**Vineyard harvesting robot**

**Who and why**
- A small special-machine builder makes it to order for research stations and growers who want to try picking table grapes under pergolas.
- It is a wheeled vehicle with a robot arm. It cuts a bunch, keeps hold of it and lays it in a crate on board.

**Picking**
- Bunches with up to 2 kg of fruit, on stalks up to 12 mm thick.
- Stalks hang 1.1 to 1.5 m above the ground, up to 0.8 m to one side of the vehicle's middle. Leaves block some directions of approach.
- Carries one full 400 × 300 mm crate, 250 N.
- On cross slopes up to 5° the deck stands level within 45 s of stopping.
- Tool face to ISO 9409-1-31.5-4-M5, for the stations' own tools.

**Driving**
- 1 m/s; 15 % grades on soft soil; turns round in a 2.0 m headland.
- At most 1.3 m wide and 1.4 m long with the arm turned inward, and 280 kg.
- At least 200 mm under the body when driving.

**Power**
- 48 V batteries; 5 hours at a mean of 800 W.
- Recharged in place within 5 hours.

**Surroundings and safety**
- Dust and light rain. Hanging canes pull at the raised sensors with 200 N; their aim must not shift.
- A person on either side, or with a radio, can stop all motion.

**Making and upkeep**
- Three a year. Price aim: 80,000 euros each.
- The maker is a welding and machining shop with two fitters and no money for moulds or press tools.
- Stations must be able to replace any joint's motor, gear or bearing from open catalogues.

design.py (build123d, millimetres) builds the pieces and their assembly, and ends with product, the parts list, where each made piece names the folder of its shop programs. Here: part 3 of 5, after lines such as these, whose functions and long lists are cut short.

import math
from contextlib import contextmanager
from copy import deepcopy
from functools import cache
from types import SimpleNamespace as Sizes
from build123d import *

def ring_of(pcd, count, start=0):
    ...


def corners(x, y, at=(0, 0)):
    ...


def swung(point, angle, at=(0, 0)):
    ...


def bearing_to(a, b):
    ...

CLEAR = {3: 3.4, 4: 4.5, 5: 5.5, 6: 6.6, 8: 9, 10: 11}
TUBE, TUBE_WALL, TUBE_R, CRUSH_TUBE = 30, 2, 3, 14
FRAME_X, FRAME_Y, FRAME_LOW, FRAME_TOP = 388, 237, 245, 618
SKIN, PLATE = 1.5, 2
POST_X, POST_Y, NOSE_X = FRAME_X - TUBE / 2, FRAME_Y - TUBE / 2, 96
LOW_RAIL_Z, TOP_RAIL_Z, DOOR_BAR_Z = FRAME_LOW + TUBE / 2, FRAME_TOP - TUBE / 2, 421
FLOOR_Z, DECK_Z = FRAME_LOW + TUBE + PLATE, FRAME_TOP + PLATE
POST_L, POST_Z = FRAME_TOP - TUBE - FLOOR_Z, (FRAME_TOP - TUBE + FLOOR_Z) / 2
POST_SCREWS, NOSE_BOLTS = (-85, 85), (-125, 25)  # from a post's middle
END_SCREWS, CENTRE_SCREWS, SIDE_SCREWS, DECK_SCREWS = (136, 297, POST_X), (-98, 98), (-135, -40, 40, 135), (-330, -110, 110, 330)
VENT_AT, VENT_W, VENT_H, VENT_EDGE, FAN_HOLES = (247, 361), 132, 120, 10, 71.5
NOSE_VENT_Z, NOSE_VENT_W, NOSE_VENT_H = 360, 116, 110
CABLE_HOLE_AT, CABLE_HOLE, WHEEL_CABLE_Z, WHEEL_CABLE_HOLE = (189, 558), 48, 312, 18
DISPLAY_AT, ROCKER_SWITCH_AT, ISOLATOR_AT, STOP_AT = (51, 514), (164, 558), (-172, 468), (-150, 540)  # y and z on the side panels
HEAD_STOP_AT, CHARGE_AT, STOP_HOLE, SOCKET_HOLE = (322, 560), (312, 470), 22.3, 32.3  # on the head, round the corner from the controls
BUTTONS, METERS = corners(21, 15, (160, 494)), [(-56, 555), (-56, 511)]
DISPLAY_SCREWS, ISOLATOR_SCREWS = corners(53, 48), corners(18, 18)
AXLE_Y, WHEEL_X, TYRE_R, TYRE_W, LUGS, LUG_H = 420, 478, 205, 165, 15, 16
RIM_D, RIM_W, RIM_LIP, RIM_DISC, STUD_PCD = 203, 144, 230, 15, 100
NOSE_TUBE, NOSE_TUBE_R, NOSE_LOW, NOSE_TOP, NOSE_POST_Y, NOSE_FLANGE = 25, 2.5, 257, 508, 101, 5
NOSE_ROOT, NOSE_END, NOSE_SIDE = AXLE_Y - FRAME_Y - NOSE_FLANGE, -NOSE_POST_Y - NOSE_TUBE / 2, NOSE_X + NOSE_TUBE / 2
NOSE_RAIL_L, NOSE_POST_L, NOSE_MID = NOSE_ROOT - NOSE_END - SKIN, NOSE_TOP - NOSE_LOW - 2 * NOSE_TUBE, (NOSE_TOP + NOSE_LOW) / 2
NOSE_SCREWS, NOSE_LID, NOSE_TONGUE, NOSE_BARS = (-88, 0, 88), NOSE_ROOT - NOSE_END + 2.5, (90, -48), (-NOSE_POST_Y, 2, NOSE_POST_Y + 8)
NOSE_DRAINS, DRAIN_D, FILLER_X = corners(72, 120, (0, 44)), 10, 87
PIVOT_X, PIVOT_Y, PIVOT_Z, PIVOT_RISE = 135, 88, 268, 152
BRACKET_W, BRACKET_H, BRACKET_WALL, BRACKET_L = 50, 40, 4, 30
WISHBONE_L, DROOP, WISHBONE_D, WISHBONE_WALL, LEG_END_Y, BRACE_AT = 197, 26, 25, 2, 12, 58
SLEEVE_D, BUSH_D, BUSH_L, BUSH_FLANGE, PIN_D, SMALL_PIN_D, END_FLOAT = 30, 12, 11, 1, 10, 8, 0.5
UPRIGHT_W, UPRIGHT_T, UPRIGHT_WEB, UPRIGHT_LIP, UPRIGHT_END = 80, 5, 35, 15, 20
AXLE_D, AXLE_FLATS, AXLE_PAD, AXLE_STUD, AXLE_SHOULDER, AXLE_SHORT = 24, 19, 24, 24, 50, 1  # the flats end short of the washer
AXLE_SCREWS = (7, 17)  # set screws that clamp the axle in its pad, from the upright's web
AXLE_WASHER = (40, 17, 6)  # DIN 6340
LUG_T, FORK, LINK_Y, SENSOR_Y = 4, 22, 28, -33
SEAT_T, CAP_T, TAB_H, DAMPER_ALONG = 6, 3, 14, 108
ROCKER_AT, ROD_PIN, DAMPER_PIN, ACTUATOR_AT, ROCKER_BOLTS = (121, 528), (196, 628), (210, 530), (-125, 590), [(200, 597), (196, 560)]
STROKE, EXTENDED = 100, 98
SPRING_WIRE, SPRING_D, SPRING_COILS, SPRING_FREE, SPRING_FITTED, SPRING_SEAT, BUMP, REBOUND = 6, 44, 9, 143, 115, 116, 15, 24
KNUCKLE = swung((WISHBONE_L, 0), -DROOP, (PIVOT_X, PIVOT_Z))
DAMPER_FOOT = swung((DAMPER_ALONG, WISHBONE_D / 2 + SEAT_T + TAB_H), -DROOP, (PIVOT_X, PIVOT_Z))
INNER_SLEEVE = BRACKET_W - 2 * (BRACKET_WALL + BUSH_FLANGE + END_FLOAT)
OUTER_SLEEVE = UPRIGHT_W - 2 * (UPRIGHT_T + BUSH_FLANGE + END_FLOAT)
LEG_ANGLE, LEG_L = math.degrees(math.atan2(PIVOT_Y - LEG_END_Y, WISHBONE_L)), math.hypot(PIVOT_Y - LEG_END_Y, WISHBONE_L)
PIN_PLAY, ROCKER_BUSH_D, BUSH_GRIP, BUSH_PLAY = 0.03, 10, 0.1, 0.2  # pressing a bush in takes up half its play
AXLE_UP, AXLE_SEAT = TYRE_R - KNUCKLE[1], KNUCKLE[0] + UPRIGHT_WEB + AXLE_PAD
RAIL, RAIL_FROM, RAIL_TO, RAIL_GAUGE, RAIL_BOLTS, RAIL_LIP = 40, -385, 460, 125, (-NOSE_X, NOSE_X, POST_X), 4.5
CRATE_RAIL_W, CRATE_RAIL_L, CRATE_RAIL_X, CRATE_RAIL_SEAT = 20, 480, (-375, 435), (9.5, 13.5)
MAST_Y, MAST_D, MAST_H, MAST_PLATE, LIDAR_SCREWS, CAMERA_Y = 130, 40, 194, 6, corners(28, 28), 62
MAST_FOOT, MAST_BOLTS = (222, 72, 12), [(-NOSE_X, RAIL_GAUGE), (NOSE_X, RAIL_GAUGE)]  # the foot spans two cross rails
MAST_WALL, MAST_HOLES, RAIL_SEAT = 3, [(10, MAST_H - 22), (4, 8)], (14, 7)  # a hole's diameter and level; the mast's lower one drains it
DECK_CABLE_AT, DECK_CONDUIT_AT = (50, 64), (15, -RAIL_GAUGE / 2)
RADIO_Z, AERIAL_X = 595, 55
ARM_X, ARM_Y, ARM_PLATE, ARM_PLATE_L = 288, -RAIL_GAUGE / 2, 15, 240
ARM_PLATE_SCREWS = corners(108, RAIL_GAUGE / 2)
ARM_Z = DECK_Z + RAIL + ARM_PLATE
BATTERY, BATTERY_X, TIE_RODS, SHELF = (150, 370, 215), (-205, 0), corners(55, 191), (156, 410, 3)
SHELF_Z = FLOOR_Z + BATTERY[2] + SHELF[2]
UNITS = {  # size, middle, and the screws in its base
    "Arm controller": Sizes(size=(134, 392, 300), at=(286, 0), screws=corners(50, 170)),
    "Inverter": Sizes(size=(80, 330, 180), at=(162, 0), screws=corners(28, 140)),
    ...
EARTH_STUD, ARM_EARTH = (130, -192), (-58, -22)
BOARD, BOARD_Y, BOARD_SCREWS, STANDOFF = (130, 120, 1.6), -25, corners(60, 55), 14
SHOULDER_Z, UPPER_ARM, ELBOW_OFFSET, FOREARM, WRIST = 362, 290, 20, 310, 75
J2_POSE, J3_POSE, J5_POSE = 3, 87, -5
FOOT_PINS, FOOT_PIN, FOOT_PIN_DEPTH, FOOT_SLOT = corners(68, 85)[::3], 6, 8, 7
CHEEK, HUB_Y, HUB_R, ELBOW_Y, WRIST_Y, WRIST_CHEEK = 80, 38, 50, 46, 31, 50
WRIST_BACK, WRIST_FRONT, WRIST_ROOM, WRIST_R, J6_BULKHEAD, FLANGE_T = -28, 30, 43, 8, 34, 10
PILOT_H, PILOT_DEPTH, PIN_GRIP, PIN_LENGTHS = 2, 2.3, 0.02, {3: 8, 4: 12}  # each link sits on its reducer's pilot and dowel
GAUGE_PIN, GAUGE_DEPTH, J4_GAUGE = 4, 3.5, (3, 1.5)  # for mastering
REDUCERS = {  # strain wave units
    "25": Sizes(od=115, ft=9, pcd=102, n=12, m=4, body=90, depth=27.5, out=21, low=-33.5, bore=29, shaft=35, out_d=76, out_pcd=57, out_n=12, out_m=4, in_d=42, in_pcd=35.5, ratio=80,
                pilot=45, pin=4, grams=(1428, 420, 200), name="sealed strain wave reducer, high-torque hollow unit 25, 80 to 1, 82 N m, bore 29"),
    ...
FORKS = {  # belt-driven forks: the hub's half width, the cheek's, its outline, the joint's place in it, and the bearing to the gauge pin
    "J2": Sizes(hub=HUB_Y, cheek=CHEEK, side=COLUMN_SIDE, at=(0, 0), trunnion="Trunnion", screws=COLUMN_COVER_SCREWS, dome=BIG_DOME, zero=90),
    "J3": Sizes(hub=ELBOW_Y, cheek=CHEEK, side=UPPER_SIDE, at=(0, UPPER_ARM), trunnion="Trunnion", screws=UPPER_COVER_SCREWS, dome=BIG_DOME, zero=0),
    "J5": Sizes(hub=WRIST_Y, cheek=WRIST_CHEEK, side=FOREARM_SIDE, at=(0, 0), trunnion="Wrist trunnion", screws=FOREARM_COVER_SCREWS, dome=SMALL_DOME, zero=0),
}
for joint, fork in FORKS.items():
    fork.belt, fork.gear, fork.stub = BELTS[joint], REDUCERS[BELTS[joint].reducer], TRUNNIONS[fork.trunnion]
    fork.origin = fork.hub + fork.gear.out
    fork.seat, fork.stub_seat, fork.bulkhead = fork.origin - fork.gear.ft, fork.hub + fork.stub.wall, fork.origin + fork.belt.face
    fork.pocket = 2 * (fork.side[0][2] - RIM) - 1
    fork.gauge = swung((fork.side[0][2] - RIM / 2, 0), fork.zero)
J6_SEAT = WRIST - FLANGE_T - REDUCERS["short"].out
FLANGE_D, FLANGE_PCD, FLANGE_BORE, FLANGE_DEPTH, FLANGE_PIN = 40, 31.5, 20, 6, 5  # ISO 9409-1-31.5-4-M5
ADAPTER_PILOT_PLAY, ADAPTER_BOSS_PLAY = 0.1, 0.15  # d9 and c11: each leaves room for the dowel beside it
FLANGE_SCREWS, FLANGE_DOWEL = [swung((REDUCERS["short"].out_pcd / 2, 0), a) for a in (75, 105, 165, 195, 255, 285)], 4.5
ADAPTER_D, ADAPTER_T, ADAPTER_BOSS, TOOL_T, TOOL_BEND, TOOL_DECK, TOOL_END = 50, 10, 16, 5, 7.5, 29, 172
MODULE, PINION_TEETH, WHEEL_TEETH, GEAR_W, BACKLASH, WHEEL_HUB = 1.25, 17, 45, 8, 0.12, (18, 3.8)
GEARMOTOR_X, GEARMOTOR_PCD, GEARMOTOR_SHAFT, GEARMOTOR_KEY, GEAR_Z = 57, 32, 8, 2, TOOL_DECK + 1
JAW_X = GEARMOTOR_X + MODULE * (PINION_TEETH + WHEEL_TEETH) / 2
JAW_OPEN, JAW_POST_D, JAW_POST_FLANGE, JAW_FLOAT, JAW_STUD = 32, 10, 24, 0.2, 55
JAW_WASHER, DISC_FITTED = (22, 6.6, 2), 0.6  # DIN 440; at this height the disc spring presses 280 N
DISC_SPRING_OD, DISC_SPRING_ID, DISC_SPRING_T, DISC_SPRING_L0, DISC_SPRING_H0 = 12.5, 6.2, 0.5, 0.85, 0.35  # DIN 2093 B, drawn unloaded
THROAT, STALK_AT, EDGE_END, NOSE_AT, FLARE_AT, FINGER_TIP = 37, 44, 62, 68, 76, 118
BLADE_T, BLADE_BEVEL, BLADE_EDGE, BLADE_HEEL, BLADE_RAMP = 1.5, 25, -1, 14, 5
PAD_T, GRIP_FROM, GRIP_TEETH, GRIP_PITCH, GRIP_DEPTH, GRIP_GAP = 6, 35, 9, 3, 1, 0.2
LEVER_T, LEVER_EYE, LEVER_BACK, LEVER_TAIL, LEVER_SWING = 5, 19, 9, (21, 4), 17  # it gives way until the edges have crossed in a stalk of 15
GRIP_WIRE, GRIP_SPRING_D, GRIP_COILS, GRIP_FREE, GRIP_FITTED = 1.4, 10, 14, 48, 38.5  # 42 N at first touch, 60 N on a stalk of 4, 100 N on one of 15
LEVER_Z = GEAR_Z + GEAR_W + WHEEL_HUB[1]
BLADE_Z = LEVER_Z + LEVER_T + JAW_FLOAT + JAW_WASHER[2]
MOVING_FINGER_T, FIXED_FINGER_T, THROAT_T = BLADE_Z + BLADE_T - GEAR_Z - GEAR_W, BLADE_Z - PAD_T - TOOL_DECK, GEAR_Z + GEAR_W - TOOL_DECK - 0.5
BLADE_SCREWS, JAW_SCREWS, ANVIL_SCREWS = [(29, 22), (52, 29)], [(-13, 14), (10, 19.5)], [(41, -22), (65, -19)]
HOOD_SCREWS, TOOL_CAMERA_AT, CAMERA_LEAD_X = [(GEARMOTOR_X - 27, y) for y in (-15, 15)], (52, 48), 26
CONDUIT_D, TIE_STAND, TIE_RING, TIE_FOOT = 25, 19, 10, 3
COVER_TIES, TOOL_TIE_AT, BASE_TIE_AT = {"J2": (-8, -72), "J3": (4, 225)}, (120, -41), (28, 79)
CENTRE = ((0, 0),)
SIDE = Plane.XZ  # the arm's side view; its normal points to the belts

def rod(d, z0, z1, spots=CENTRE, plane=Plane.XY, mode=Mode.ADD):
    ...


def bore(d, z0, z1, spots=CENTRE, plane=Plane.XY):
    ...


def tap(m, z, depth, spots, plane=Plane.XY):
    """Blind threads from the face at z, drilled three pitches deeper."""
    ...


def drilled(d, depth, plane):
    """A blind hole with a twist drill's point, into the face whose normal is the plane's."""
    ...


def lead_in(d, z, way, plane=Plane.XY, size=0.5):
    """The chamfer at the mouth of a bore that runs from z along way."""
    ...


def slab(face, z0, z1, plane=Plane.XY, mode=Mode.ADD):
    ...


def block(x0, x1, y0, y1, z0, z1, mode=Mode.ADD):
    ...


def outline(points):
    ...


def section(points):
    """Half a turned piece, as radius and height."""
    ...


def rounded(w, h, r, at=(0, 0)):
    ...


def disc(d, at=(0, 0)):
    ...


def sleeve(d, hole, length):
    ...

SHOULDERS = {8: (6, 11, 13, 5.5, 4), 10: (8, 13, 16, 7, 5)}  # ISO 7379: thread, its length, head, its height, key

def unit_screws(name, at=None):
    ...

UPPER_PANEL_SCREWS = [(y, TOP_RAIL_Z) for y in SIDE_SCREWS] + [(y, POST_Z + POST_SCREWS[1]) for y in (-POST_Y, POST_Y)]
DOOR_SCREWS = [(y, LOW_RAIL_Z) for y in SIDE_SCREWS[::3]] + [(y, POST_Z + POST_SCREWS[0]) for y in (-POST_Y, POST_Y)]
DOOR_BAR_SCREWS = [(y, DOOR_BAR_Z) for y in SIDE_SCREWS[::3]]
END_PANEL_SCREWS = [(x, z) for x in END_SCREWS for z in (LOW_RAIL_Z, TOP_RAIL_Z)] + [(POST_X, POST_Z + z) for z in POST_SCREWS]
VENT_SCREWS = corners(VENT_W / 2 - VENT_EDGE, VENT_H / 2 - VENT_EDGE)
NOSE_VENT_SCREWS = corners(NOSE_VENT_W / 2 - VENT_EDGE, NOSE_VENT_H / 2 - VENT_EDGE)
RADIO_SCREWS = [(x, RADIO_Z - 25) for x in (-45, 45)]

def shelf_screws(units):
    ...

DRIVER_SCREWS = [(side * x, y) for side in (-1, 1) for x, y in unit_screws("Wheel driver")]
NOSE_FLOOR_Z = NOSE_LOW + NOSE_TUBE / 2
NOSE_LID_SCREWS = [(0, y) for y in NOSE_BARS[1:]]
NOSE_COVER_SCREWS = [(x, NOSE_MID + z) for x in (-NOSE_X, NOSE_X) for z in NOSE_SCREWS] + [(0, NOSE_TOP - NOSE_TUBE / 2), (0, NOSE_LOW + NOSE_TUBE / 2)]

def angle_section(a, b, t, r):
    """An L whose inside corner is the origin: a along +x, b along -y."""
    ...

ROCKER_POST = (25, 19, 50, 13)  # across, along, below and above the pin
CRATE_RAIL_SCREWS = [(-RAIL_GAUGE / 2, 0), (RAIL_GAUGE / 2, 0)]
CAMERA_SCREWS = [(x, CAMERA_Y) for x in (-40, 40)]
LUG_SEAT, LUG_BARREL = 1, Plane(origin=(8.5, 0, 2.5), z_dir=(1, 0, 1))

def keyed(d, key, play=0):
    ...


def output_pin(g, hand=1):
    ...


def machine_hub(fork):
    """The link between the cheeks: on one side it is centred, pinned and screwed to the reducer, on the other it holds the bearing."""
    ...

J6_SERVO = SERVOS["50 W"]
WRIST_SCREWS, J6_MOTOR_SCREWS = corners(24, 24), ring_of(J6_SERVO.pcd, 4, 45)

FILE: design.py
WRIST_CAP_SCREWS, WRIST_GAUGE = WRIST_SCREWS[::3], Plane(origin=(WRIST_Y, 0, FORKS["J5"].gauge[0]), z_dir=(1, 0, 0))


def wrist_room(inset=0):
    return rounded(WRIST_ROOM - 2 * inset, WRIST_ROOM - 2 * inset, max(7 - inset, 0.5))


def make_wrist():
    with BuildPart() as wrist:
        slab(rounded(2 * WRIST_Y, 2 * WRIST_Y, WRIST_R), WRIST_BACK, WRIST_FRONT, Plane.YZ)
        slab(wrist_room(), WRIST_BACK, WRIST_FRONT, Plane.YZ, Mode.SUBTRACT)
        tap(3, WRIST_FRONT, -8, WRIST_SCREWS, Plane.YZ)
        tap(3, WRIST_BACK, 6.5, WRIST_CAP_SCREWS, Plane.YZ)
        machine_hub(FORKS["J5"])
    return wrist.part


def make_wrist_head():
    """Along the last axis: the motor on its back, the reducer in its bore."""
    g = REDUCERS["short"]
    with BuildPart() as head:
        slab(rounded(2 * WRIST_Y, 2 * WRIST_Y, WRIST_R), WRIST_FRONT, J6_SEAT)
        slab(wrist_room(0.03), WRIST_FRONT - 2, WRIST_FRONT)
        bore(J6_SERVO.pilot, WRIST_FRONT - 2, J6_BULKHEAD)
        bore(CLEAR[J6_SERVO.m], WRIST_FRONT - 2, J6_BULKHEAD, J6_MOTOR_SCREWS)
        bore(8, J6_BULKHEAD, J6_SEAT, J6_MOTOR_SCREWS)
        drilled(GAUGE_PIN, GAUGE_DEPTH, WRIST_GAUGE)
        bore(g.body, J6_BULKHEAD, J6_SEAT)
        lead_in(g.body, J6_SEAT, -1)
        tap(g.m, J6_SEAT, -7, ring_of(g.pcd, g.n, 180 / g.n))
        bore(CLEAR[3], WRIST_FRONT, J6_SEAT, WRIST_SCREWS)
        bore(6, J6_SEAT - 3.5, J6_SEAT, WRIST_SCREWS)
    return head.part

def make_wrist_cap():
    """Over the last motor's brake and encoder."""
    deep = J6_SERVO.length - (WRIST_FRONT - 2 - WRIST_BACK) + 1
    with BuildPart() as cap:
        slab(rounded(2 * WRIST_Y, 2 * WRIST_Y, WRIST_R), 0, 3)
        slab(wrist_room(-2), 3, deep - 17)
        revolve(section([(0, 3), (22, 3), (22, deep - 17), (20, deep), (18, deep + 2), (0, deep + 2)]), Axis.Z)
        slab(wrist_room(), 0, deep - 19, mode=Mode.SUBTRACT)
        revolve(section([(0, 0), (20, 0), (20, deep - 17), (18, deep), (0, deep)]), Axis.Z, mode=Mode.SUBTRACT)
        bore(CLEAR[3], 0, 3, [(-y, z) for y, z in WRIST_CAP_SCREWS])
    return cap.part


def make_tool_flange():
    g, r, hole = REDUCERS["short"], FLANGE_D / 2, FLANGE_BORE / 2
    with BuildPart() as flange:
        revolve(section([(0, -FLANGE_T), (r, -FLANGE_T), (r, -0.5), (r - 0.5, 0), (hole + 0.5, 0), (hole, -0.5), (hole, -FLANGE_DEPTH), (0, -FLANGE_DEPTH)]), Axis.Z)
        bore(5, -FLANGE_T, 0, ring_of(FLANGE_PCD, 4, 45))
        bore(FLANGE_PIN, -FLANGE_T, 0, [(FLANGE_PCD / 2, 0)])
        bore(CLEAR[3], -FLANGE_T, 0, FLANGE_SCREWS)
        bore(6, -3.5, 0, FLANGE_SCREWS)
        bore(g.pilot, -FLANGE_T, PILOT_DEPTH - FLANGE_T)
        lead_in(g.pilot, -FLANGE_T, 1)
        bore(g.pin - PIN_GRIP, -FLANGE_T, FLANGE_DOWEL - FLANGE_T, output_pin(g))
        bore(g.pin - 0.2, -FLANGE_T, FLANGE_DOWEL + 1 - FLANGE_T, output_pin(g))
    return flange.part


def make_tie_mount():
    """A clip round the conduit, on a foot with a screw hole."""
    ring = SIDE.offset(-TIE_RING)
    with BuildPart() as mount:
        slab(rounded(16, TIE_RING + 12, 3, (0, TIE_RING / 2)), 0, TIE_FOOT)
        slab(rounded(10, 8, 1, (0, TIE_RING)), TIE_FOOT, TIE_STAND - CONDUIT_D / 2)
        rod(CONDUIT_D + 4, -4, 4, [(0, TIE_STAND)], ring)
        bore(CONDUIT_D + 0.6, -5, 5, [(0, TIE_STAND)], ring)
        bore(CLEAR[4], 0, TIE_FOOT)
    return mount.part


# Tool


def make_tool_adapter():
    """A pilot for the flange, and a boss that centres the bracket."""
    r, pilot, boss, top = ADAPTER_D / 2, (FLANGE_BORE - ADAPTER_PILOT_PLAY) / 2, (ADAPTER_BOSS - ADAPTER_BOSS_PLAY) / 2, ADAPTER_T + TOOL_T - 1
    with BuildPart() as adapter:
        revolve(section([(0, 1 - FLANGE_DEPTH), (pilot - 0.5, 1 - FLANGE_DEPTH), (pilot, 1.5 - FLANGE_DEPTH), (pilot, 0), (r - 0.5, 0), (r, 0.5), (r, ADAPTER_T - 0.5), (r - 0.5, ADAPTER_T),
                         (boss, ADAPTER_T), (boss, top - 0.5), (boss - 0.5, top), (0, top)]), Axis.Z)
        bore(CLEAR[5], 0, ADAPTER_T, ring_of(FLANGE_PCD, 4, 45))
        bore(FLANGE_PIN - PIN_GRIP, 0, ADAPTER_T, [(FLANGE_PCD / 2, 0)])
    return adapter.part


TOOL_CAMERA_SCREWS = [swung((0, y), 0, TOOL_CAMERA_AT) for y in (-10, 10)]
TOOL_PLAN = [(0, -25), (28, -25), (36, -30), (104, -30), (109, -52), (142, -52), (147, -36), (TOOL_END, -36), (TOOL_END, -11), (JAW_X + 32, -11), (JAW_X + 16, 20), (75, 32), (68, 68), (38, 68), (34, 30), (28, 25), (0, 25)]


def make_tool_bracket():
    with BuildPart() as bracket:
        slab(Pos(ADAPTER_T + TOOL_T, TOOL_DECK - TOOL_T) * angle_section(TOOL_END, TOOL_DECK - TOOL_T + 22, TOOL_T, TOOL_BEND), -80, 80, SIDE)
        slab(outline(TOOL_PLAN), -40, 40, mode=Mode.INTERSECT)
        bore(CLEAR[5], ADAPTER_T, ADAPTER_T + TOOL_T, ring_of(FLANGE_PCD, 4, 45), Plane.YZ)
        bore(ADAPTER_BOSS, ADAPTER_T, ADAPTER_T + TOOL_T, plane=Plane.YZ)
        bore(FLANGE_PIN, ADAPTER_T, ADAPTER_T + TOOL_T, [(FLANGE_PCD / 2, 0)], Plane.YZ)
        deck = (TOOL_DECK - TOOL_T, TOOL_DECK)
        bore(16.2, *deck, [(GEARMOTOR_X, 0)])
        bore(CLEAR[3], *deck, [swung(spot, 0, (GEARMOTOR_X, 0)) for spot in GEARMOTOR_SCREWS] + TOOL_CAMERA_SCREWS)
        bore(3, *deck, HOOD_SCREWS)
        bore(4, *deck, [TOOL_TIE_AT])
        bore(JAW_POST_D, *deck, [(JAW_X, 0)])
        bore(CLEAR[5], *deck, [(JAW_X + x, y) for x, y in ANVIL_SCREWS])
    return bracket.part


GEARMOTOR_SCREWS = ring_of(GEARMOTOR_PCD, 3, 60)


def make_gearmotor_case():
    with BuildPart() as case:
        revolve(section([(0, -112), (13, -112), (13, -100), (14, -100), (14, -52), (18.5, -50), (18.5, 0), (7.98, 0), (7.98, 3), (4.05, 3), (4.05, -10), (0, -10)]), Axis.Z)
        bore(3, -6, 0, GEARMOTOR_SCREWS)
    return case.part


def make_gearmotor_shaft():
    with BuildPart() as shaft:
        rod(GEARMOTOR_SHAFT, -9.7, TOOL_T + 1)
        slab(keyed(GEARMOTOR_SHAFT, GEARMOTOR_KEY), TOOL_T + 1, TOOL_T + 1 + GEAR_W)
    return shaft.part


def gear_outline(teeth):
    pitch = MODULE * teeth / 2
    base, tip, root = pitch * math.cos(math.radians(20)), pitch + MODULE, pitch - 1.25 * MODULE
    involute = lambda r: math.tan(a := math.acos(min(base / r, 1))) - a
    half = lambda r: math.degrees((math.pi * MODULE - BACKLASH) / (4 * pitch) + involute(pitch) - involute(r))
    start = max(base, root)
    radii = [root] * (start > root) + [start + (tip - start) * k / 4 for k in range(5)]
    edges = []
    for k in range(teeth):
        rise, fall = ([swung((r, 0), 360 * k / teeth + side * half(r)) for r in radii[::-side]] for side in (-1, 1))
        edges += [Edge.make_spline(rise), Edge.make_line(rise[-1], fall[0]), Edge.make_spline(fall), Edge.make_line(fall[-1], swung(rise[0], 360 / teeth))]
    return Face(Wire(edges))


def make_pinion():
    with BuildPart() as pinion:
        slab(gear_outline(PINION_TEETH), 0, GEAR_W)
        slab(keyed(GEARMOTOR_SHAFT + PIN_PLAY, GEARMOTOR_KEY, PIN_PLAY), 0, GEAR_W, mode=Mode.SUBTRACT)
    return pinion.part


def make_jaw_wheel():
    with BuildPart() as wheel:
        slab(gear_outline(WHEEL_TEETH), 0, GEAR_W)
        rod(WHEEL_HUB[0], GEAR_W, GEAR_W + WHEEL_HUB[1])
        bore(JAW_POST_D + PIN_PLAY, 0, GEAR_W + WHEEL_HUB[1])
        bore(5, 0, GEAR_W, JAW_SCREWS)
    return wheel.part


JAW_POST_LOW, JAW_POST_TOP = 0.5 - TOOL_T, BLADE_Z - JAW_WASHER[2] - TOOL_DECK


def make_jaw_post():
    """A spigot for the bracket, a flange, and the journal of wheel and lever. The wheel floats over the flange, so that the blades bear on each other."""
    r, flange, seat = JAW_POST_D / 2 - 0.01, JAW_POST_FLANGE / 2, GEAR_Z - TOOL_DECK - JAW_FLOAT
    with BuildPart() as post:
        revolve(section([(0, JAW_POST_LOW), (r - 0.4, JAW_POST_LOW), (r, JAW_POST_LOW + 0.4), (r, 0), (flange, 0), (flange, seat), (r, seat), (r, JAW_POST_TOP - 0.3), (r - 0.3, JAW_POST_TOP), (0, JAW_POST_TOP)]), Axis.Z)
        bore(6, JAW_POST_LOW, JAW_POST_TOP)
    return post.part


def make_disc_spring_disc():
    with BuildPart() as disc:
        with BuildSketch(Plane.XZ):  # the cone's section; T is measured upright, so that L0 = H0 + T
            Polygon((DISC_SPRING_OD / 2, 0), (DISC_SPRING_OD / 2, DISC_SPRING_T), (DISC_SPRING_ID / 2, DISC_SPRING_L0), (DISC_SPRING_ID / 2, DISC_SPRING_H0), align=None)
            fillet(vertices(), 0.12 * DISC_SPRING_T)
        revolve(axis=Axis.Z)
    return disc.part


def softened(points, radius, *corners_in):
    """An outline with a round at each of these corners."""
    with BuildSketch() as plan:
        add(outline(points))
        for x, y in corners_in:
            fillet(plan.vertices().sort_by_distance((x, y, 0))[0], radius)
    return plan.sketch.face()


def grip_teeth(tip, way):
    """Saw teeth that let a stalk slide in and keep it there; their roots lie toward way."""
    return [spot for k in range(GRIP_TEETH) for spot in ((GRIP_FROM + GRIP_PITCH * k - 0.5, tip + way * GRIP_DEPTH), (GRIP_FROM + GRIP_PITCH * k, tip))]


def unswung(points):
    """From the jaw's axes into the moving finger's own, whose x lies along the face that stops the lever."""
    return [swung(spot, -LEVER_SWING) for spot in points]


MIRRORED_BLADE_SCREWS = [(x, -y) for x, y in BLADE_SCREWS]
SEAT_TILT = LEVER_SWING / 2  # the lever's seat is square to the spring at half its swing
GRIP_X = STALK_AT * math.cos(math.radians(SEAT_TILT))
GRIP_FOOT = (GRIP_SPRING_D / 2 - GRIP_X) * math.tan(math.radians(SEAT_TILT))
GRIP_FLOOR = GRIP_FOOT + GRIP_FITTED
GRIP_SEAT = Plane(origin=(GRIP_X, GRIP_FOOT, LEVER_Z + LEVER_T / 2 - GEAR_Z - GEAR_W), x_dir=(1, 0, 0), z_dir=(0, 1, 0))
GRIP_HOLE, FIXED_NOSE, MOVING_NOSE = GRIP_SPRING_D + 0.5, 0.3 - BLADE_EDGE, 2.2


def moving_finger_plan():
    """The root rounds the pivot and stops the lever's tail; the nose stands over the blade's ramp and the lever's tip."""
    tail, stop = LEVER_TAIL
    back, notch, room = GRIP_FLOOR + 3, (NOSE_AT - 1, LEVER_BACK), JAW_WASHER[0] + 3
    nose = unswung([(NOSE_AT, MOVING_NOSE), (FLARE_AT, MOVING_NOSE), (FINGER_TIP, 8), (FINGER_TIP, 14)])
    root = unswung([(-tail, 17), (-tail, stop), (-8, stop)])
    return (softened([(8, LEVER_BACK), notch, *nose, (NOSE_AT + 4, 21), (STALK_AT + 8, back), (STALK_AT - 8, back), *root], 3.2, notch) - disc(room)).face()


def make_moving_finger():
    with BuildPart() as finger:
        slab(moving_finger_plan(), 0, MOVING_FINGER_T)
        bore(GRIP_HOLE, 0, GRIP_FITTED, plane=GRIP_SEAT)
        bore(CLEAR[5], 0, MOVING_FINGER_T, unswung(JAW_SCREWS))
        bore(3, 0, MOVING_FINGER_T, unswung(BLADE_SCREWS))
    return finger.part


def make_grip_lever():
    """Turns on the jaw's post. Its spring holds the tail on the moving finger until a stalk pushes it back, before the edges cross."""
    (tail, stop), tip, end = LEVER_TAIL, GRIP_GAP - BLADE_EDGE, NOSE_AT - 2.5
    seat = [swung((STALK_AT + u, v), SEAT_TILT) for u, v in ((5.5, 0), (1.5, 0), (1.5, 4), (-1.5, 4), (-1.5, 0), (-5.5, 0))]
    with BuildPart() as lever:
        with BuildSketch():
            Circle(LEVER_EYE / 2)
            add(outline([(-tail, stop), (-tail, -stop), (0, -stop), (0, tip + GRIP_DEPTH), *grip_teeth(tip, 1), (end, MOVING_NOSE + 1.3), (end - 4, LEVER_BACK), (seat[0][0] + 1, LEVER_BACK), *seat,
                         (seat[-1][0] - 1, LEVER_BACK), (0, LEVER_BACK), (0, stop)]))
            Circle((JAW_POST_D + PIN_PLAY) / 2, mode=Mode.SUBTRACT)
        extrude(amount=LEVER_T)
    return lever.part


def make_grip_spring():
    return sleeve(GRIP_SPRING_D, GRIP_SPRING_D - 2 * GRIP_WIRE, GRIP_FITTED)


FINGER_ROOT, FINGER_FACE, THROAT_TIP = THROAT - 6, -3.5, 24


def fixed_finger_plan():
    """A horn across the throat stops the stalk between the edges; the nose leads it in over the blade's ramp."""
    inside = [(THROAT, FINGER_FACE), (EDGE_END - 4, FINGER_FACE), (FINGER_ROOT, -8)]
    return softened([(FINGER_ROOT, THROAT_TIP), inside[2], (24, -20), (24, -27), (EDGE_END, -36), (FLARE_AT, -24), (FINGER_TIP, -16), (FINGER_TIP, -10),
                     (FLARE_AT, FIXED_NOSE), (NOSE_AT, FIXED_NOSE), inside[1], inside[0], (THROAT, THROAT_TIP)], 3.2, *inside)


def make_fixed_finger():
    with BuildPart() as finger:
        slab(fixed_finger_plan(), 0, FIXED_FINGER_T)
        block(FINGER_ROOT - 1, THROAT + 1, 0, THROAT_TIP, THROAT_T, FIXED_FINGER_T, Mode.SUBTRACT)  # the lever and the moving finger pass over the horn
        tap(5, 0, 9, ANVIL_SCREWS)
        tap(3, FIXED_FINGER_T, -10, MIRRORED_BLADE_SCREWS)
    return finger.part


def make_blade():
    """The flat face is z = 0, and the edge looks toward -y. The two rings ride on each other, and the front is ramped to below the nose."""
    run = BLADE_T / math.tan(math.radians(BLADE_BEVEL))
    ring = JAW_WASHER[0] / 2
    with BuildPart() as blade:
        with BuildSketch():
            Circle(ring)
            add(outline([(0, BLADE_EDGE), (EDGE_END, BLADE_EDGE), (FLARE_AT, BLADE_EDGE + BLADE_RAMP), (FLARE_AT - 4, 14), (58, 35), (26, 26), (18, ring), (0, ring)]))
        extrude(amount=BLADE_T)
        slab(outline([(BLADE_EDGE, 0), (BLADE_EDGE + run, BLADE_T), (BLADE_EDGE, BLADE_T)]), BLADE_HEEL, FLARE_AT, Plane.YZ, Mode.SUBTRACT)
        bore(CLEAR[6], 0, BLADE_T)
        bore(CLEAR[3], 0, BLADE_T, BLADE_SCREWS)
    return blade.part


def make_pad():
    """The toothed anvil under the fixed blade; its tips are flush with the edge."""
    with BuildPart() as pad:
        slab(outline([*grip_teeth(-BLADE_EDGE, -1), (NOSE_AT - 2, -2), (NOSE_AT - 2, -12), (58, -35), (24, -27), (24, -20), (GRIP_FROM - 2, -6)]), 0, PAD_T)
        bore(CLEAR[3], 0, PAD_T, MIRRORED_BLADE_SCREWS)
    return pad.part


def make_hood():
    top = BLADE_Z + 11 - TOOL_DECK
    with BuildPart() as hood:
        slab(rounded(55, 44, 6, (GEARMOTOR_X - 5.5, 0)), 0, top)
        chamfer(hood.edges().group_by(Axis.Z)[-1], 3)
        block(GEARMOTOR_X - 20, JAW_X, -19.5, 19.5, 0, top - 3, Mode.SUBTRACT)
        bore(64, 0, top - 3, [(JAW_X, 0)])
        bore(CLEAR[3], 0, top, HOOD_SCREWS)
        bore(6.5, 4, top, HOOD_SCREWS)
    return hood.part


def make_tool_camera():
    with BuildPart() as camera:
        slab(rounded(40, 24, 4, (0, 12)), -11.5, 11.5, Plane.YZ)
        bore(8, 10.5, 11.5, [(-9, 12), (9, 12)], Plane.YZ)
        bore(3, 0, 6, [(0, -10), (0, 10)])
    return camera.part


# Putting it together: each copy's place, its body, and its step in the order of assembly

# Machine screws that have no lock nut are set with thread locker, and the arm's plates, wrist head and cap are bedded in sealing compound; neither is listed as a join
PLACES, BODIES, JOINS, STEPS = {}, {"chassis": []}, [], [[]]
JOINTS, LOOPS, COUPLES, DRIVES, SPRINGS, STOPS, WHEELS, CABLES = [], [], [], [], [], [], [], []
X, Y, Z = Vector(1, 0, 0), Vector(0, 1, 0), Vector(0, 0, 1)
FLIP = Rot(180, 0, 0)


def frame(origin, z, x):
    return Location(Plane(origin=origin, x_dir=x, z_dir=z))


def point(place, *xyz):
    return [round(v, 3) for v in (place * Pos(*xyz)).position]


def way(place, local=Z):
    return [round(v, 5) for v in (place * Pos(local)).position - place.position]


def copy(piece, place, body="chassis"):
    PLACES.setdefault(piece, []).append(place)
    name = f"{piece}-{len(PLACES[piece])}"
    BODIES.setdefault(body, []).append(name)
    return name


def step(names, come=None, travel=60, **more):
    STEPS[-1].append({"put": list(names), **({"from": list(come), "travel": travel} if come else {}), **more})


def fit(piece, place, body="chassis", come=None, travel=60, **joins):
    """One copy in a step of its own; it comes along its own z unless told otherwise."""
    name = copy(piece, place, body)
    step([name], come or way(place), travel)
    JOINS.extend([name, other, kind] for kind, others in joins.items() for other in others)
    return name


def then(*moves):
    """The last step's copies go on round a corner."""
    last = STEPS[-1][-1]
    last["path"] = [list(Vector(last.pop("from")) * last.pop("travel")), *(list(move) for move in moves)]


def several(piece, face, spots, z, body="chassis", travel=40):
    """Screws or nuts that seat at height z over a face."""
    names = [copy(piece, face * Pos(x, y, z), body) for x, y in spots]
    step(names, way(face), travel)
    return names


def screws(m, length, face, spots, z, body="chassis"):
    return several(f"Cap screw M{m}x{length}", face, spots, z, body, length + m + 4)


def from_behind(face, spots):
    return face * FLIP, [(x, -y) for x, y in spots]


def nuts(m, face, spots, z, body="chassis"):
    return several(f"Lock nut M{m}", *from_behind(face, spots), -z, body, 17)


@contextmanager
def built_aside(name, come=None, travel=200, **more):
    STEPS.append([])
    yield
    steps = STEPS.pop()
    steps[0] = {"put": steps[0]["put"]}
    STEPS[-1].append({"group": name, "steps": steps})
    step(["@" + name], come, travel, **more)


def hinge(name, on, moves, place, axis=Z, **more):
    JOINTS.append({"name": name, "type": "hinge", "on": on, "moves": moves, "at": point(place, 0, 0, 0), "axis": way(place, axis), **more})


def slide(name, on, moves, place, travel):
    JOINTS.append({"name": name, "type": "slide", "on": on, "moves": moves, "at": point(place, 0, 0, 0), "axis": way(place), "range": travel})


def loop(a, b, place):
    LOOPS.append({"between": [a, b], "at": point(place, 0, 0, 0), "axis": way(place, Y)})


def cable(d, finish, *stations):
    """Stations are a body, a frame and points in it; the cable runs smoothly through them all."""
    spots = [(body, Vector(point(place, *p))) for body, place, *points in stations for p in points]
    steps = [(b[1] - a[1]).normalized() for a, b in zip(spots, spots[1:])]
    ways = [(u + v).normalized() for u, v in zip([steps[0], *steps], [*steps, steps[-1]])]
    CABLES.append({"d": d, "finish": finish, "through": [[body, [round(c, 2) for c in p], [round(c, 3) for c in w]] for (body, p), w in zip(spots, ways)]})


def wire(d, finish, *stations):
    """As cable, but straight from point to point, with a bend of four diameters at each corner."""
    spots = [(body, Vector(point(place, *p))) for body, place, *points in stations for p in points]
    legs = [b[1] - a[1] for a, b in zip(spots, spots[1:])]
    needs = [0, *(4 * d * math.tan(math.radians(u.get_angle(v)) / 2) for u, v in zip(legs, legs[1:])), 0]
    shares = [min(1, 0.98 * leg.length / (a + b + 1e-6)) for leg, a, b in zip(legs, needs, needs[1:])]
    through = [(*spots[0], legs[0])]
    for k, (u, v) in enumerate(zip(legs, legs[1:]), 1):
        (body, p), back = spots[k], needs[k] * min(shares[k - 1:k + 1])
        through += [(body, p - u.normalized() * back, u), (body, p + v.normalized() * back, v)] if back > 0.5 else [(body, p, u)]
    CABLES.append({"d": d, "finish": finish, "through": [[body, [round(c, 2) for c in p], [round(c, 3) for c in w.normalized()]] for body, p, w in [*through, (*spots[-1], legs[-1])]]})


WORLD = Location()
ENDS = {"tail": Pos(0, -AXLE_Y, 0), "head": Rot(0, 0, 180) * Pos(0, -AXLE_Y, 0)}
TURNS = (Rot(0, 0, 0), Rot(0, 0, 180))


def build_frame():
    with built_aside("frame"):
        low = [fit("Long rail", turn * frame((0, -POST_Y, LOW_RAIL_Z), X, -Z), come=-Z) for turn in TURNS[:1]]
        low += [fit("Cross rail", frame((x, 0, LOW_RAIL_Z), Y * math.copysign(1, x), -Z), come=-Z, weld=low[:1]) for x in (-POST_X, -NOSE_X, NOSE_X, POST_X)]
        low += [fit("Long rail", TURNS[1] * frame((0, -POST_Y, LOW_RAIL_Z), X, -Z), come=Y, weld=low[1:])]
        floor = fit("Floor", Pos(0, 0, FLOOR_Z - PLATE), weld=low)
        corner = {(x, y): fit("Corner post", Pos(x * POST_X, y * POST_Y, POST_Z) * Rot(0, 0, turn), weld=[floor]) for x, y, turn in ((1, -1, 0), (1, 1, 90), (-1, 1, 180), (-1, -1, 270))}
        middle = {(x, y): fit("Middle post", Pos(x * NOSE_X, y * POST_Y, POST_Z), weld=[floor]) for x in (-1, 1) for y in (-1, 1)}
        for (x, y), post in middle.items():
            for z in NOSE_BOLTS:
                fit("Crush tube", frame((x * NOSE_X, y * POST_Y, POST_Z + z), Y * y, X), travel=35, weld=[post])
        top = [fit("Long rail", turn * frame((0, -POST_Y, TOP_RAIL_Z), -X, Z), come=Z, weld=[posts[x, y] for posts in (corner, middle) for x in (-1, 1)]) for turn, y in zip(TURNS, (-1, 1))]
        for x in (-POST_X, -NOSE_X, NOSE_X, POST_X):
            rail = fit("Cross rail", frame((x, 0, TOP_RAIL_Z), Y * math.copysign(1, x), -Z), come=Z, weld=top)
            for y in (-RAIL_GAUGE, 0) if x in RAIL_BOLTS else ():
                fit("Crush tube", Pos(x, y, TOP_RAIL_Z), travel=35, weld=[rail])
            if abs(x) == NOSE_X:
                fit("Mast bush", Pos(x, RAIL_GAUGE, TOP_RAIL_Z), travel=35, weld=[rail])


def build_nose(end, n):
    low, top, out = NOSE_LOW + NOSE_TUBE / 2, NOSE_TOP - NOSE_TUBE / 2, way(n, -Y)
    posts, rails = {}, {}
    with built_aside(end + " nose", out, 120):
        flange = fit("Nose flange", n * frame((0, NOSE_ROOT + NOSE_FLANGE, 0), -Y, X))
        for x in (-1, 1):
            rails[x, low] = fit("Nose rail", n * frame((x * NOSE_X, NOSE_ROOT - NOSE_RAIL_L / 2, low), Y, X), come=out, weld=[flange])
        sill = fit("Nose bar", n * frame((0, -NOSE_POST_Y, low), X, -Z), come=Z, weld=[rails[-1, low], rails[1, low]])
        fit("Nose floor", n * Pos(0, 0, NOSE_FLOOR_Z), weld=[rails[-1, low], rails[1, low], sill])
        for x in (-1, 1):
            for y in (-1, 1):
                posts[x, y] = fit("Nose post", n * Pos(x * NOSE_X, y * NOSE_POST_Y, NOSE_MID) * Rot(0, 0, 90 + 90 * y), weld=[rails[x, low]])
            rails[x, top] = fit("Nose rail", n * frame((x * NOSE_X, NOSE_ROOT - NOSE_RAIL_L / 2, top), Y, X), come=Z, weld=[flange, posts[x, -1], posts[x, 1]])
            fit("Nose side", n * frame((x * (NOSE_X - 4), 0, NOSE_MID), X, Y), come=way(n, X * x), weld=[posts[x, -1], posts[x, 1]])
            fit("Nose filler", n * frame((x * FILLER_X, 0, NOSE_MID), X, Y), come=way(n, X * x), weld=[posts[x, 1], flange, rails[x, low], rails[x, top]])
        for y in NOSE_BARS:
            fit("Nose bar", n * frame((0, y, top), X, Z) * Rot(0, 0, 180 if y == NOSE_BARS[0] else 90), come=Z, weld=[rails[-1, top], rails[1, top]])
        for x, turn in zip((1, -1), TURNS):
            c = n * turn
            for y in (-1, 1):
                fit("Pivot bracket", c * Pos(NOSE_SIDE, y * PIVOT_Y, PIVOT_Z) * Rot(0, 0, -90), come=way(c, X), weld=[rails[x, low]])
                fit("Pivot bracket", c * Pos(NOSE_SIDE, y * PIVOT_Y, PIVOT_Z + PIVOT_RISE) * Rot(0, 0, -90), come=way(c, X), weld=[posts[x, x * y]])
            ROCKER_POSTS[end, x] = fit("Rocker post", c * Pos(ROCKER_AT[0], LINK_Y, ROCKER_AT[1]), come=way(c, X), weld=[rails[x, top]])
            for y in (LINK_Y - FORK / 2, LINK_Y + FORK / 2 + LUG_T):
                fit("Tower plate", c * frame((0, y, 0), -Y, X), come=Z, weld=[rails[-x, top]])
    face = n * frame((0, NOSE_ROOT + NOSE_FLANGE + TUBE, 0), Y, -X)
    bolts = [(x, POST_Z + z) for x in (-NOSE_X, NOSE_X) for z in NOSE_BOLTS]
    screws(8, 50, face, bolts, 0)
    for side, pair in ((-1, bolts[:2]), (1, bolts[2:])):
        nuts(8, face, pair, -TUBE - NOSE_FLANGE)
        then(Vector(way(face, X * side)) * 90)
    for side in (-1, 1):
        x, y = UNITS["Wheel driver"].at
        unit("Wheel driver", n * Pos(side * x, y, NOSE_FLOOR_Z), travel=15)
        then(Vector(out) * 240)
        fit("Nose grommet", n * frame((side * (NOSE_X - 4 + SKIN / 2), 0, WHEEL_CABLE_Z), X * side, Y), travel=30)
    screws(4, 10, *from_behind(n * Pos(0, 0, NOSE_FLOOR_Z), DRIVER_SCREWS), PLATE)


def cover_nose(end, n):
    front = n * frame((0, NOSE_END, 0), -Y, X)
    with built_aside(end + " cover", way(front), NOSE_LID + 10):
        fit("Nose cover", n)
        vent = front * Pos(0, NOSE_VENT_Z, SKIN)
        fit("Nose vent", vent)
        screws(4, 16, vent, NOSE_VENT_SCREWS, 6)
        nuts(4, vent, NOSE_VENT_SCREWS, -SKIN)
    several("Tapping screw", front, NOSE_COVER_SCREWS, SKIN)
    several("Tapping screw", n, NOSE_LID_SCREWS, NOSE_TOP + SKIN)


ROCKER_POSTS, UNIT_PLACES = {}, {}


def unit(name, place, **more):
    UNIT_PLACES.setdefault(name, []).append(place)
    return fit(name, place, **more)


def build_electrics():
    """It goes in from the sides before their panels are fitted. The batteries are charged where they stand."""
    floor = Pos(0, 0, FLOOR_Z)
    screws(5, 12, *from_behind(floor, [EARTH_STUD]), PLATE)
    unit("Ring lug", floor * Pos(*EARTH_STUD), travel=14)
    several("Lock nut M5", floor, [EARTH_STUD], LUG_SEAT, travel=14)
    for name in ("Inverter", "Arm controller"):
        unit(name, floor * Pos(*UNITS[name].at), come=X, travel=300)
        screws(6, 12, *from_behind(floor, unit_screws(name)), PLATE)
    for x, shelf, units in zip(BATTERY_X[::-1], ("Power shelf", "Computer shelf"), SHELF_UNITS[::-1]):
        unit("Battery", floor * Pos(x, 0), come=-X, travel=500)
        top = Pos(x, 0, SHELF_Z)
        with built_aside(shelf.lower(), path=[[0, 0, 6], [-500, 0, 0]]):
            fit(shelf, top * Pos(0, 0, -SHELF[2]))
            for name in units:
                for side in (1, -1)[:1 + (name == "Contactor")]:
                    unit(name, top * Pos(side * UNITS[name].at[0], UNITS[name].at[1]))
            screws(4, 10, *from_behind(top, shelf_screws(units)), SHELF[2])
            if "Computer" in units:
                board = top * Pos(0, BOARD_Y)
                several("Standoff", board, BOARD_SCREWS, 0)
                screws(3, 8, *from_behind(board, BOARD_SCREWS), SHELF[2])
                unit("Lift board", board * Pos(0, 0, STANDOFF))
                screws(3, 8, board, BOARD_SCREWS, STANDOFF + BOARD[2])
        step([copy("Tie rod", top * Pos(u, v, 10)) for u, v in TIE_RODS], -Z, 260)
        several("Lock nut M6", top, TIE_RODS, 0, travel=34)
        nuts(6, floor * Pos(x, 0), TIE_RODS, -PLATE)


SHELF_UNITS = (["Computer", "Converter", "Branch fuses"], ["Fuse block", "Contactor", "Safety relay", "Precharge unit", "Inclinometer"])
MAST_TOP = Pos(0, MAST_Y, DECK_Z + MAST_FOOT[2] + MAST_H + MAST_PLATE)
ARM = Pos(ARM_X, ARM_Y, ARM_Z)


def build_deck():
    deck = Pos(0, 0, DECK_Z)
    with built_aside("deck", Z, 80):
        fit("Deck", deck * Pos(0, 0, -PLATE))
        fit("Deck grommet", deck * Pos(*DECK_CABLE_AT), travel=10)
        fit("Conduit grommet", deck * Pos(*DECK_CONDUIT_AT), travel=10)
    several("Tapping screw", deck, [(x, y) for x in DECK_SCREWS for y in (-POST_Y, POST_Y)], 0)
    with built_aside("mast", Z, 40):
        foot = fit("Mast foot", deck * Pos(0, MAST_Y))
        tube = fit("Mast tube", deck * Pos(0, MAST_Y, MAST_FOOT[2]), weld=[foot])
        fit("Mast head", MAST_TOP * Pos(0, 0, -MAST_PLATE), weld=[tube])
        step([copy("Lidar body", MAST_TOP), copy("Lidar window", MAST_TOP * Pos(0, 0, 38))], Z)
        screws(4, 12, *from_behind(MAST_TOP, LIDAR_SCREWS), MAST_PLATE)
        fit("Stereo camera", MAST_TOP * Pos(0, CAMERA_Y, -MAST_PLATE), come=-Z)
        screws(4, 12, MAST_TOP, CAMERA_SCREWS, 0)
    screws(8, 25, deck, MAST_BOLTS, MAST_FOOT[2])
    top = deck * Pos(0, 0, RAIL)
    for y in (-RAIL_GAUGE, 0):
        fit("Deck rail", deck * Pos(0, y, RAIL / 2))
        fit("Slot nut M5", top * Pos(CRATE_RAIL_X[0], y, -RAIL_LIP), come=-X, travel=60)
        for x in sorted({ARM_X + x for x, _ in ARM_PLATE_SCREWS}):
            fit("Slot nut M8", top * Pos(x, y, -RAIL_LIP), come=X, travel=RAIL_TO - x + 20)
        fit("Slot nut M5", top * Pos(CRATE_RAIL_X[1], y, -RAIL_LIP), come=X, travel=60)
        bolts = [(x, y) for x in RAIL_BOLTS]
        screws(8, 70, deck, bolts, RAIL / 2 + RAIL_SEAT[1])
        for x, y in bolts:
            nuts(8, deck, [(x, y)], -PLATE - TUBE)
            then(*([X * 70, Y * -280] if x == NOSE_X else [X * math.copysign(FRAME_X + 20 - abs(x), x)]))
    for x in CRATE_RAIL_X:
        place = top * Pos(x, ARM_Y, RAIL / 2) * Rot(0, 0, 90)
        rail = fit("Crate rail", place)
        screws(5, 45, place, CRATE_RAIL_SCREWS, CRATE_RAIL_SEAT[1])
        for s in (-1, 1):
            fit("Rail cap", place * frame((s * CRATE_RAIL_L / 2, 0, 0), X * s, Y), travel=15, press=[rail])
    plate = top * Pos(ARM_X, ARM_Y)
    seat = fit("Arm plate", plate)
    screws(8, 25, plate, ARM_PLATE_SCREWS, ARM_PLATE)
    for spot in FOOT_PINS:
        fit("Dowel 6x16", plate * Pos(*spot, ARM_PLATE + FOOT_PIN_DEPTH - 17), travel=20, press=[seat])


CONTROL_FACE = frame((-FRAME_X - SKIN, 0, 0), -X, -Y)
STOP_FACE = frame((FRAME_X + SKIN, 0, 0), X, Y)
RADIO = frame((0, -FRAME_Y - SKIN, RADIO_Z), -Y, X)

def build_panels():
    on = lambda spot: CONTROL_FACE * Pos(-spot[0], spot[1])
    for side, face in ((-1, CONTROL_FACE), (1, STOP_FACE)):
        with built_aside(f"door {side}", way(face), 60):
            fit("Door bar", frame((side * POST_X, 0, DOOR_BAR_Z), Y * side, -Z))
            fit("Door", face * Pos(0, 0, -SKIN))
            several("Tapping screw", face, DOOR_BAR_SCREWS, 0)
    with built_aside("controls", -X, 120):
        panel = fit("Control panel", frame((-FRAME_X - SKIN, 0, 0), X, Y))
        fit("Display", on(DISPLAY_AT))
        screws(3, 6, *from_behind(on(DISPLAY_AT), DISPLAY_SCREWS), SKIN)
        for spot in BUTTONS:
            fit("Button", on(spot))
            fit("Panel nut M16", on(spot) * FLIP * Pos(0, 0, SKIN))
        for spot in METERS:
            fit("Meter", on(spot), snap=[panel])
        fit("Red switch", on(ROCKER_SWITCH_AT), snap=[panel])
        step([copy("Isolator", on(ISOLATOR_AT)), copy("Isolator knob", on(ISOLATOR_AT))], -X, 70)
        screws(4, 10, *from_behind(on(ISOLATOR_AT), ISOLATOR_SCREWS), SKIN)
    with built_aside("stop", X, 60):
        fit("Stop panel", STOP_FACE * Pos(0, 0, -SKIN))
        fit("Stop button", STOP_FACE * Pos(*STOP_AT))
        fit("Panel nut M22", STOP_FACE * Pos(*STOP_AT) * FLIP * Pos(0, 0, SKIN))
    for face in (CONTROL_FACE, STOP_FACE):
        several("Tapping screw", face, UPPER_PANEL_SCREWS + DOOR_SCREWS, 0)


def build_ends():
    for end, turn in zip(ENDS, TURNS):
        face = turn * frame((0, -FRAME_Y - SKIN, 0), -Y, X)
        for side in (-1, 1):
            vent = face * Pos(side * VENT_AT[0], VENT_AT[1])
            charging = end == "head" and side > 0
            with built_aside(f"{end} panel {side}", way(face), 32):
                fit("Charging panel" if charging else "End panel", face * (Pos(0, 0, -SKIN) if side > 0 else Rot(0, 180, 0)))
                for piece, nut, spot in (("Stop button", "Panel nut M22", HEAD_STOP_AT), ("Charging socket", "Panel nut M32", CHARGE_AT)) if charging else ():
                    fit(piece, face * Pos(*spot))
                    fit(nut, face * Pos(*spot) * FLIP * Pos(0, 0, SKIN))
                fit("Panel grommet", face * Pos(side * CABLE_HOLE_AT[0], CABLE_HOLE_AT[1]), travel=10)
                if point(vent, 0, 0, 0)[0] < 0:
                    unit("Fan", vent * FLIP * Pos(0, 0, SKIN))
                    screws(4, 12, vent, corners(FAN_HOLES / 2, FAN_HOLES / 2), 0)
                fit("Side vent", vent)
                screws(4, 16, vent, VENT_SCREWS, 6)
                nuts(4, vent, VENT_SCREWS, -SKIN)
            then(Vector(way(face, X * side)) * 300)
            several("Tapping screw", face, [(side * x, z) for x, z in END_PANEL_SCREWS], 0)
        with built_aside(end + " centre panel", way(face), 30):
            fit("Centre panel", face * Pos(0, 0, -SKIN))
            if end == "tail":
                fit("Radio", RADIO)
                screws(4, 8, *from_behind(face, RADIO_SCREWS), SKIN)
                fit("Loop aerial", Pos(point(RADIO, AERIAL_X, 45, 17)))
        several("Tapping screw", face, [(x, TOP_RAIL_Z) for x in CENTRE_SCREWS], 0)


def pivot(d, length, place, body):
    """A shoulder screw that comes along the frame's z, and its nut."""
    fit(f"Shoulder screw {d}x{length}", place, body, travel=length + SHOULDERS[d][1] + 2)
    nuts(SHOULDERS[d][0], place, CENTRE, -length, body)


def along_y(place, x, y, z, sense=1):
    return place * frame((x, y, z), Y * sense, X)


def pointing(place, a, b, y):
    """At a, with z toward b, in the suspension's plane."""
    return place * Pos(a[0], y, a[1]) * Rot(0, 90 - bearing_to(a, b), 0)


CORNERS = {}


def build_corner(name, c, post):
    lower, upper = (c * Pos(PIVOT_X, 0, z) * Rot(0, DROOP, 0) for z in (PIVOT_Z, PIVOT_Z + PIVOT_RISE))
    knuckle, out, part = c * Pos(KNUCKLE[0], 0, KNUCKLE[1]), way(c, X), lambda word: f"{name} {word}"

    def bushes(arm, body, sleeves):
        for eye_name, x, y, length in sleeves:
            for s in (-1, 1):
                fit("Pivot bush", along_y(arm, x, y + s * length / 2, 0, s), body, travel=18, press=[eye_name])

    def hang(z):
        for s in (-1, 1):
            pivot(PIN_D, BRACKET_W, along_y(c, PIVOT_X, s * (PIVOT_Y - BRACKET_W / 2), z, -s), "chassis")

    body = part("lower wishbone")
    with built_aside(body, out):
        outer = fit("Outer sleeve", along_y(lower, WISHBONE_L, 0, 0), body)
        legs = [fit("Wishbone leg", lower * Rot(90 - 90 * s, 0, 0) * Pos(0, -PIVOT_Y) * Rot(0, 0, LEG_ANGLE), body, way(lower, -X), weld=[outer]) for s in (1, -1)]
        fit("Wishbone brace", lower * Pos(BRACE_AT, 0) * Rot(0, 0, 90), body, way(lower, -X), 100, weld=legs)
        inner = [fit("Inner sleeve", along_y(lower, 0, -s * PIVOT_Y, 0), body, way(lower, -X), weld=[leg]) for s, leg in zip((1, -1), legs)]
        seat = fit("Seat plate", lower * Pos(0, 0, WISHBONE_D / 2), body, weld=legs)
        for y in (LINK_Y - FORK / 2, LINK_Y + FORK / 2 + LUG_T):
            fit("Damper tab", along_y(lower, DAMPER_ALONG, y, WISHBONE_D / 2 + SEAT_T + TAB_H, -1), body, way(lower), weld=[seat])
        bushes(lower, body, [(outer, WISHBONE_L, 0, OUTER_SLEEVE), (inner[0], 0, -PIVOT_Y, INNER_SLEEVE), (inner[1], 0, PIVOT_Y, INNER_SLEEVE)])
    hang(PIVOT_Z)
    body = part("upper wishbone")
    with built_aside(body, out):
        hoop = fit("Hoop", upper, body)
        sleeves = [(fit("Inner sleeve", along_y(upper, 0, y, 0), body, way(upper, -X), weld=[hoop]), 0, y, INNER_SLEEVE) for y in (-PIVOT_Y, PIVOT_Y)]
        bushes(upper, body, sleeves + [(fit("Outer sleeve", along_y(upper, WISHBONE_L, 0, 0), body, way(upper, X), weld=[hoop]), WISHBONE_L, 0, OUTER_SLEEVE)])
    hang(PIVOT_Z + PIVOT_RISE)

    strut, gauge = (pointing(c, DAMPER_FOOT, DAMPER_PIN, y) for y in (LINK_Y, SENSOR_Y))
    damper = [copy("Damper body", strut, part("damper")), copy("Damper rod", strut, part("damper rod"))]
    with built_aside(part("strut"), way(strut), 260):
        step([*damper, copy("Damper buffer", strut, part("damper rod"))])
        spring = fit("Coil spring", strut * Pos(0, 0, SPRING_SEAT), part("damper"), way(strut, -Z), 250)
        fit("Spring collar", strut * Pos(0, 0, SPRING_SEAT - 6), part("damper"), way(strut, -Z), 140)
    for s in (-1, 1):
        fit("Rocker bush", along_y(c, ROCKER_AT[0], LINK_Y + s * ROCKER_POST[1] / 2, ROCKER_AT[1], s), travel=18, press=[post])
    body, cheek = part("rocker"), LINK_Y + FORK / 2 + LUG_T
    plates = along_y(c, 0, cheek, 0, -1)
    with built_aside(body, out, 80):
        fit("Rocker plate", plates, body)
        several("Rocker spacer", plates, ROCKER_BOLTS, LUG_T, body)
        fit("Rocker plate", plates * Pos(0, 0, LUG_T + FORK), body)
        screws(6, 40, *from_behind(plates, ROCKER_BOLTS), 0, body)
        several("Lock nut M6", plates, ROCKER_BOLTS, FORK + 2 * LUG_T, body, 14)
    pivot(SMALL_PIN_D, 30, along_y(c, ROCKER_AT[0], cheek, ROCKER_AT[1]), body)
    for (x, z), body in ((DAMPER_FOOT, part("lower wishbone")), (DAMPER_PIN, part("rocker"))):
        fit("Shoulder screw 8x80", along_y(c, x, cheek, z), body, travel=93)
        fit("Sensor spacer", along_y(c, x, cheek - FORK - 2 * LUG_T, z, -1), body, travel=63)
        then(Vector(way(strut, X)) * 120)
    sensor = [copy("Sensor body", gauge, part("sensor")), copy("Sensor rod", gauge, part("sensor rod"))]
    step(sensor, way(c, -Y), 25)
    then(Vector(way(strut)) * 260)
    for (x, z), body in ((DAMPER_FOOT, part("lower wishbone")), (DAMPER_PIN, part("rocker"))):
        fit("Lock nut M6", along_y(c, x, cheek - 80, z, -1), body, travel=14)

    ram = pointing(c, ACTUATOR_AT, ROD_PIN, LINK_Y)
    actuator = [copy("Actuator body", ram, part("actuator")), copy("Actuator rod", ram, part("actuator rod"))]
    step(actuator, Z, 120)
    pivot(SMALL_PIN_D, 30, along_y(c, ACTUATOR_AT[0], cheek, ACTUATOR_AT[1]), "chassis")
    pivot(SMALL_PIN_D, 30, along_y(c, ROD_PIN[0], cheek, ROD_PIN[1]), part("rocker"))

    body, hub = part("upright"), c * frame((WHEEL_X, 0, TYRE_R), X, Y)
    with built_aside(body, out, 80):
        upright = fit("Upright", knuckle, body)
        fit("Upright cap", knuckle * Pos(0, 0, PIVOT_RISE + UPRIGHT_END), body, weld=[upright])
        fit("Axle pad", knuckle * frame((UPRIGHT_WEB, 0, AXLE_UP), X, Y), body, weld=[upright])
        motor = [copy("Hub motor stator", hub, body), copy("Hub motor shell", hub, part("wheel"))]
        step(motor, out)
        fit("Axle washer", knuckle * frame((UPRIGHT_WEB, 0, AXLE_UP), -X, Y), body)
        fit("Axle nut", knuckle * frame((UPRIGHT_WEB - AXLE_WASHER[2], 0, AXLE_UP), -X, Y), body)
        several("Set screw M8x25", knuckle * Pos(UPRIGHT_WEB, 0, AXLE_UP), [(x, 0) for x in AXLE_SCREWS], AXLE_FLATS / 2 + 25, body)
    for z in (0, PIVOT_RISE):
        pivot(PIN_D, UPRIGHT_W, along_y(knuckle, 0, UPRIGHT_W / 2, z), body)
    tyre = copy("Tyre", frame(point(hub, 0, 0, 0), X, -Z), part("wheel"))
    step([copy("Rim", hub, part("wheel")), tyre], out, 200)
    several("Lock nut M10", hub, ring_of(STUD_PCD, 4, 45), RIM_DISC + 4, part("wheel"), 20)

    at = lambda spot: c * Pos(spot[0], 0, spot[1])
    # These hinges have no range of their own: the lift's stroke and the damper's two stops bound them
    hinge(part("lower wishbone"), "chassis", part("lower wishbone"), lower, Y)
    hinge(part("upright"), part("lower wishbone"), part("upright"), knuckle, Y)
    hinge(part("upper wishbone"), "chassis", part("upper wishbone"), upper, Y)
    loop(part("upper wishbone"), part("upright"), knuckle * Pos(0, 0, PIVOT_RISE))
    hinge(part("wheel"), part("upright"), part("wheel"), frame(point(hub, 0, 0, 0), -X, Y))
    hinge(part("rocker"), "chassis", part("rocker"), at(ROCKER_AT) * Pos(0, LINK_Y), Y)
    hinge(part("actuator"), "chassis", part("actuator"), ram, Y)
    slide(part("lift"), part("actuator"), part("actuator rod"), ram * Pos(0, 0, 200), [-EXTENDED, STROKE - EXTENDED])
    loop(part("actuator rod"), part("rocker"), at(ROD_PIN) * Pos(0, LINK_Y))
    hinge(part("damper"), part("lower wishbone"), part("damper"), strut, Y)
    slide(part("spring travel"), part("damper"), part("damper rod"), strut * Pos(0, 0, 150), [-BUMP, REBOUND])
    STOPS.append({"joint": part("spring travel"), "at": -BUMP, "between": damper[::-1]})
    loop(part("damper rod"), part("rocker"), at(DAMPER_PIN) * Pos(0, LINK_Y))
    hinge(part("sensor rod"), part("lower wishbone"), part("sensor rod"), gauge, Y)
    JOINTS.append({"name": part("sensor"), "type": "slide", "on": part("sensor rod"), "moves": part("sensor"), "at": point(gauge, 0, 0, 120), "axis": way(gauge)})
    loop(part("sensor"), part("rocker"), at(DAMPER_PIN) * Pos(0, SENSOR_Y))
    SPRINGS.append({"copy": spring, "from": [part("damper"), point(strut, 0, 0, SPRING_SEAT)], "to": [part("damper rod"), point(strut, 0, 0, SPRING_SEAT + SPRING_FITTED)]})
    DRIVES.append({"joint": part("lift"), "by": actuator, "rated": 3000, "peak": 3000, "speed": 3, "brake": True})  # it has no brake, but its screw locks itself
    DRIVES.append({"joint": part("wheel"), "by": motor, "rated": 80, "peak": 130, "speed": 335, "brake": True})
    WHEELS.append([part("wheel"), tyre])
    CORNERS[name] = Sizes(at=c, ram=ram, gauge=gauge, knuckle=knuckle, lower=lower)


SHOULDER = ARM * Pos(0, 0, SHOULDER_Z)
UPPER = SHOULDER * Rot(0, J2_POSE, 0)
ELBOW = UPPER * Pos(0, 0, UPPER_ARM) * Rot(0, J3_POSE - 90, 0)
FORE = ELBOW * Pos(FOREARM, 0, ELBOW_OFFSET)
HAND = FORE * Rot(0, J5_POSE, 0)
TOOL = HAND * Pos(WRIST, 0, 0)
# The ranges are the bare arm's. With this tool the conduit outside allows less of J4 and J6
ARM_AXES = {  # parent and child, range about the pose, rated and peak torque, speed
    "J1": ("chassis", "column", [-170, 170], 82, 178, 330),
    "J2": ("column", "upper arm", [-105 - J2_POSE, 130 - J2_POSE], 82, 178, 330),
    "J3": ("upper arm", "elbow", [-115 - J3_POSE, 150 - J3_POSE], 34, 74, 480),
    "J4": ("elbow", "forearm", [-185, 185], 7, 23, 590),
    "J5": ("forearm", "wrist", [-120 - J5_POSE, 120 - J5_POSE], 7, 23, 530),
    "J6": ("wrist", "flange", [-350, 350], 5, 15, 780),
}
MOTORS, REDUCER_SCREW = {}, {"25": 16, "20": 16, "14": 16, "short": 10}


def fit_reducer(joint, size, seat, axis, from_input, phase=0):
    """seat's z points from the output to the input; axis is the joint's own frame."""
    g, (parent, child, travel, *_) = REDUCERS[size], ARM_AXES[joint]
    parts = [copy(f"Reducer {size} housing", seat * FLIP, parent), copy(f"Reducer {size} output", seat * FLIP, child), copy(f"Reducer {size} input", seat * Rot(0, 0, phase) * FLIP, joint + " input")]
    step(parts, way(seat, Z if from_input else -Z), 90)
    screws(g.m, REDUCER_SCREW[size], *((seat, ring_of(g.pcd, g.n, 180 / g.n), 0) if from_input else (seat * FLIP, ring_of(g.pcd, g.n, 180 / g.n), g.ft)), parent)
    hinge(joint, parent, child, axis, range=travel)
    hinge(joint + " input", parent, joint + " input", axis)
    COUPLES.append({"follows": joint + " input", "drive": joint, "ratio": -g.ratio, "between": [parts[2], parts[1]], "unit": True})
    return parts
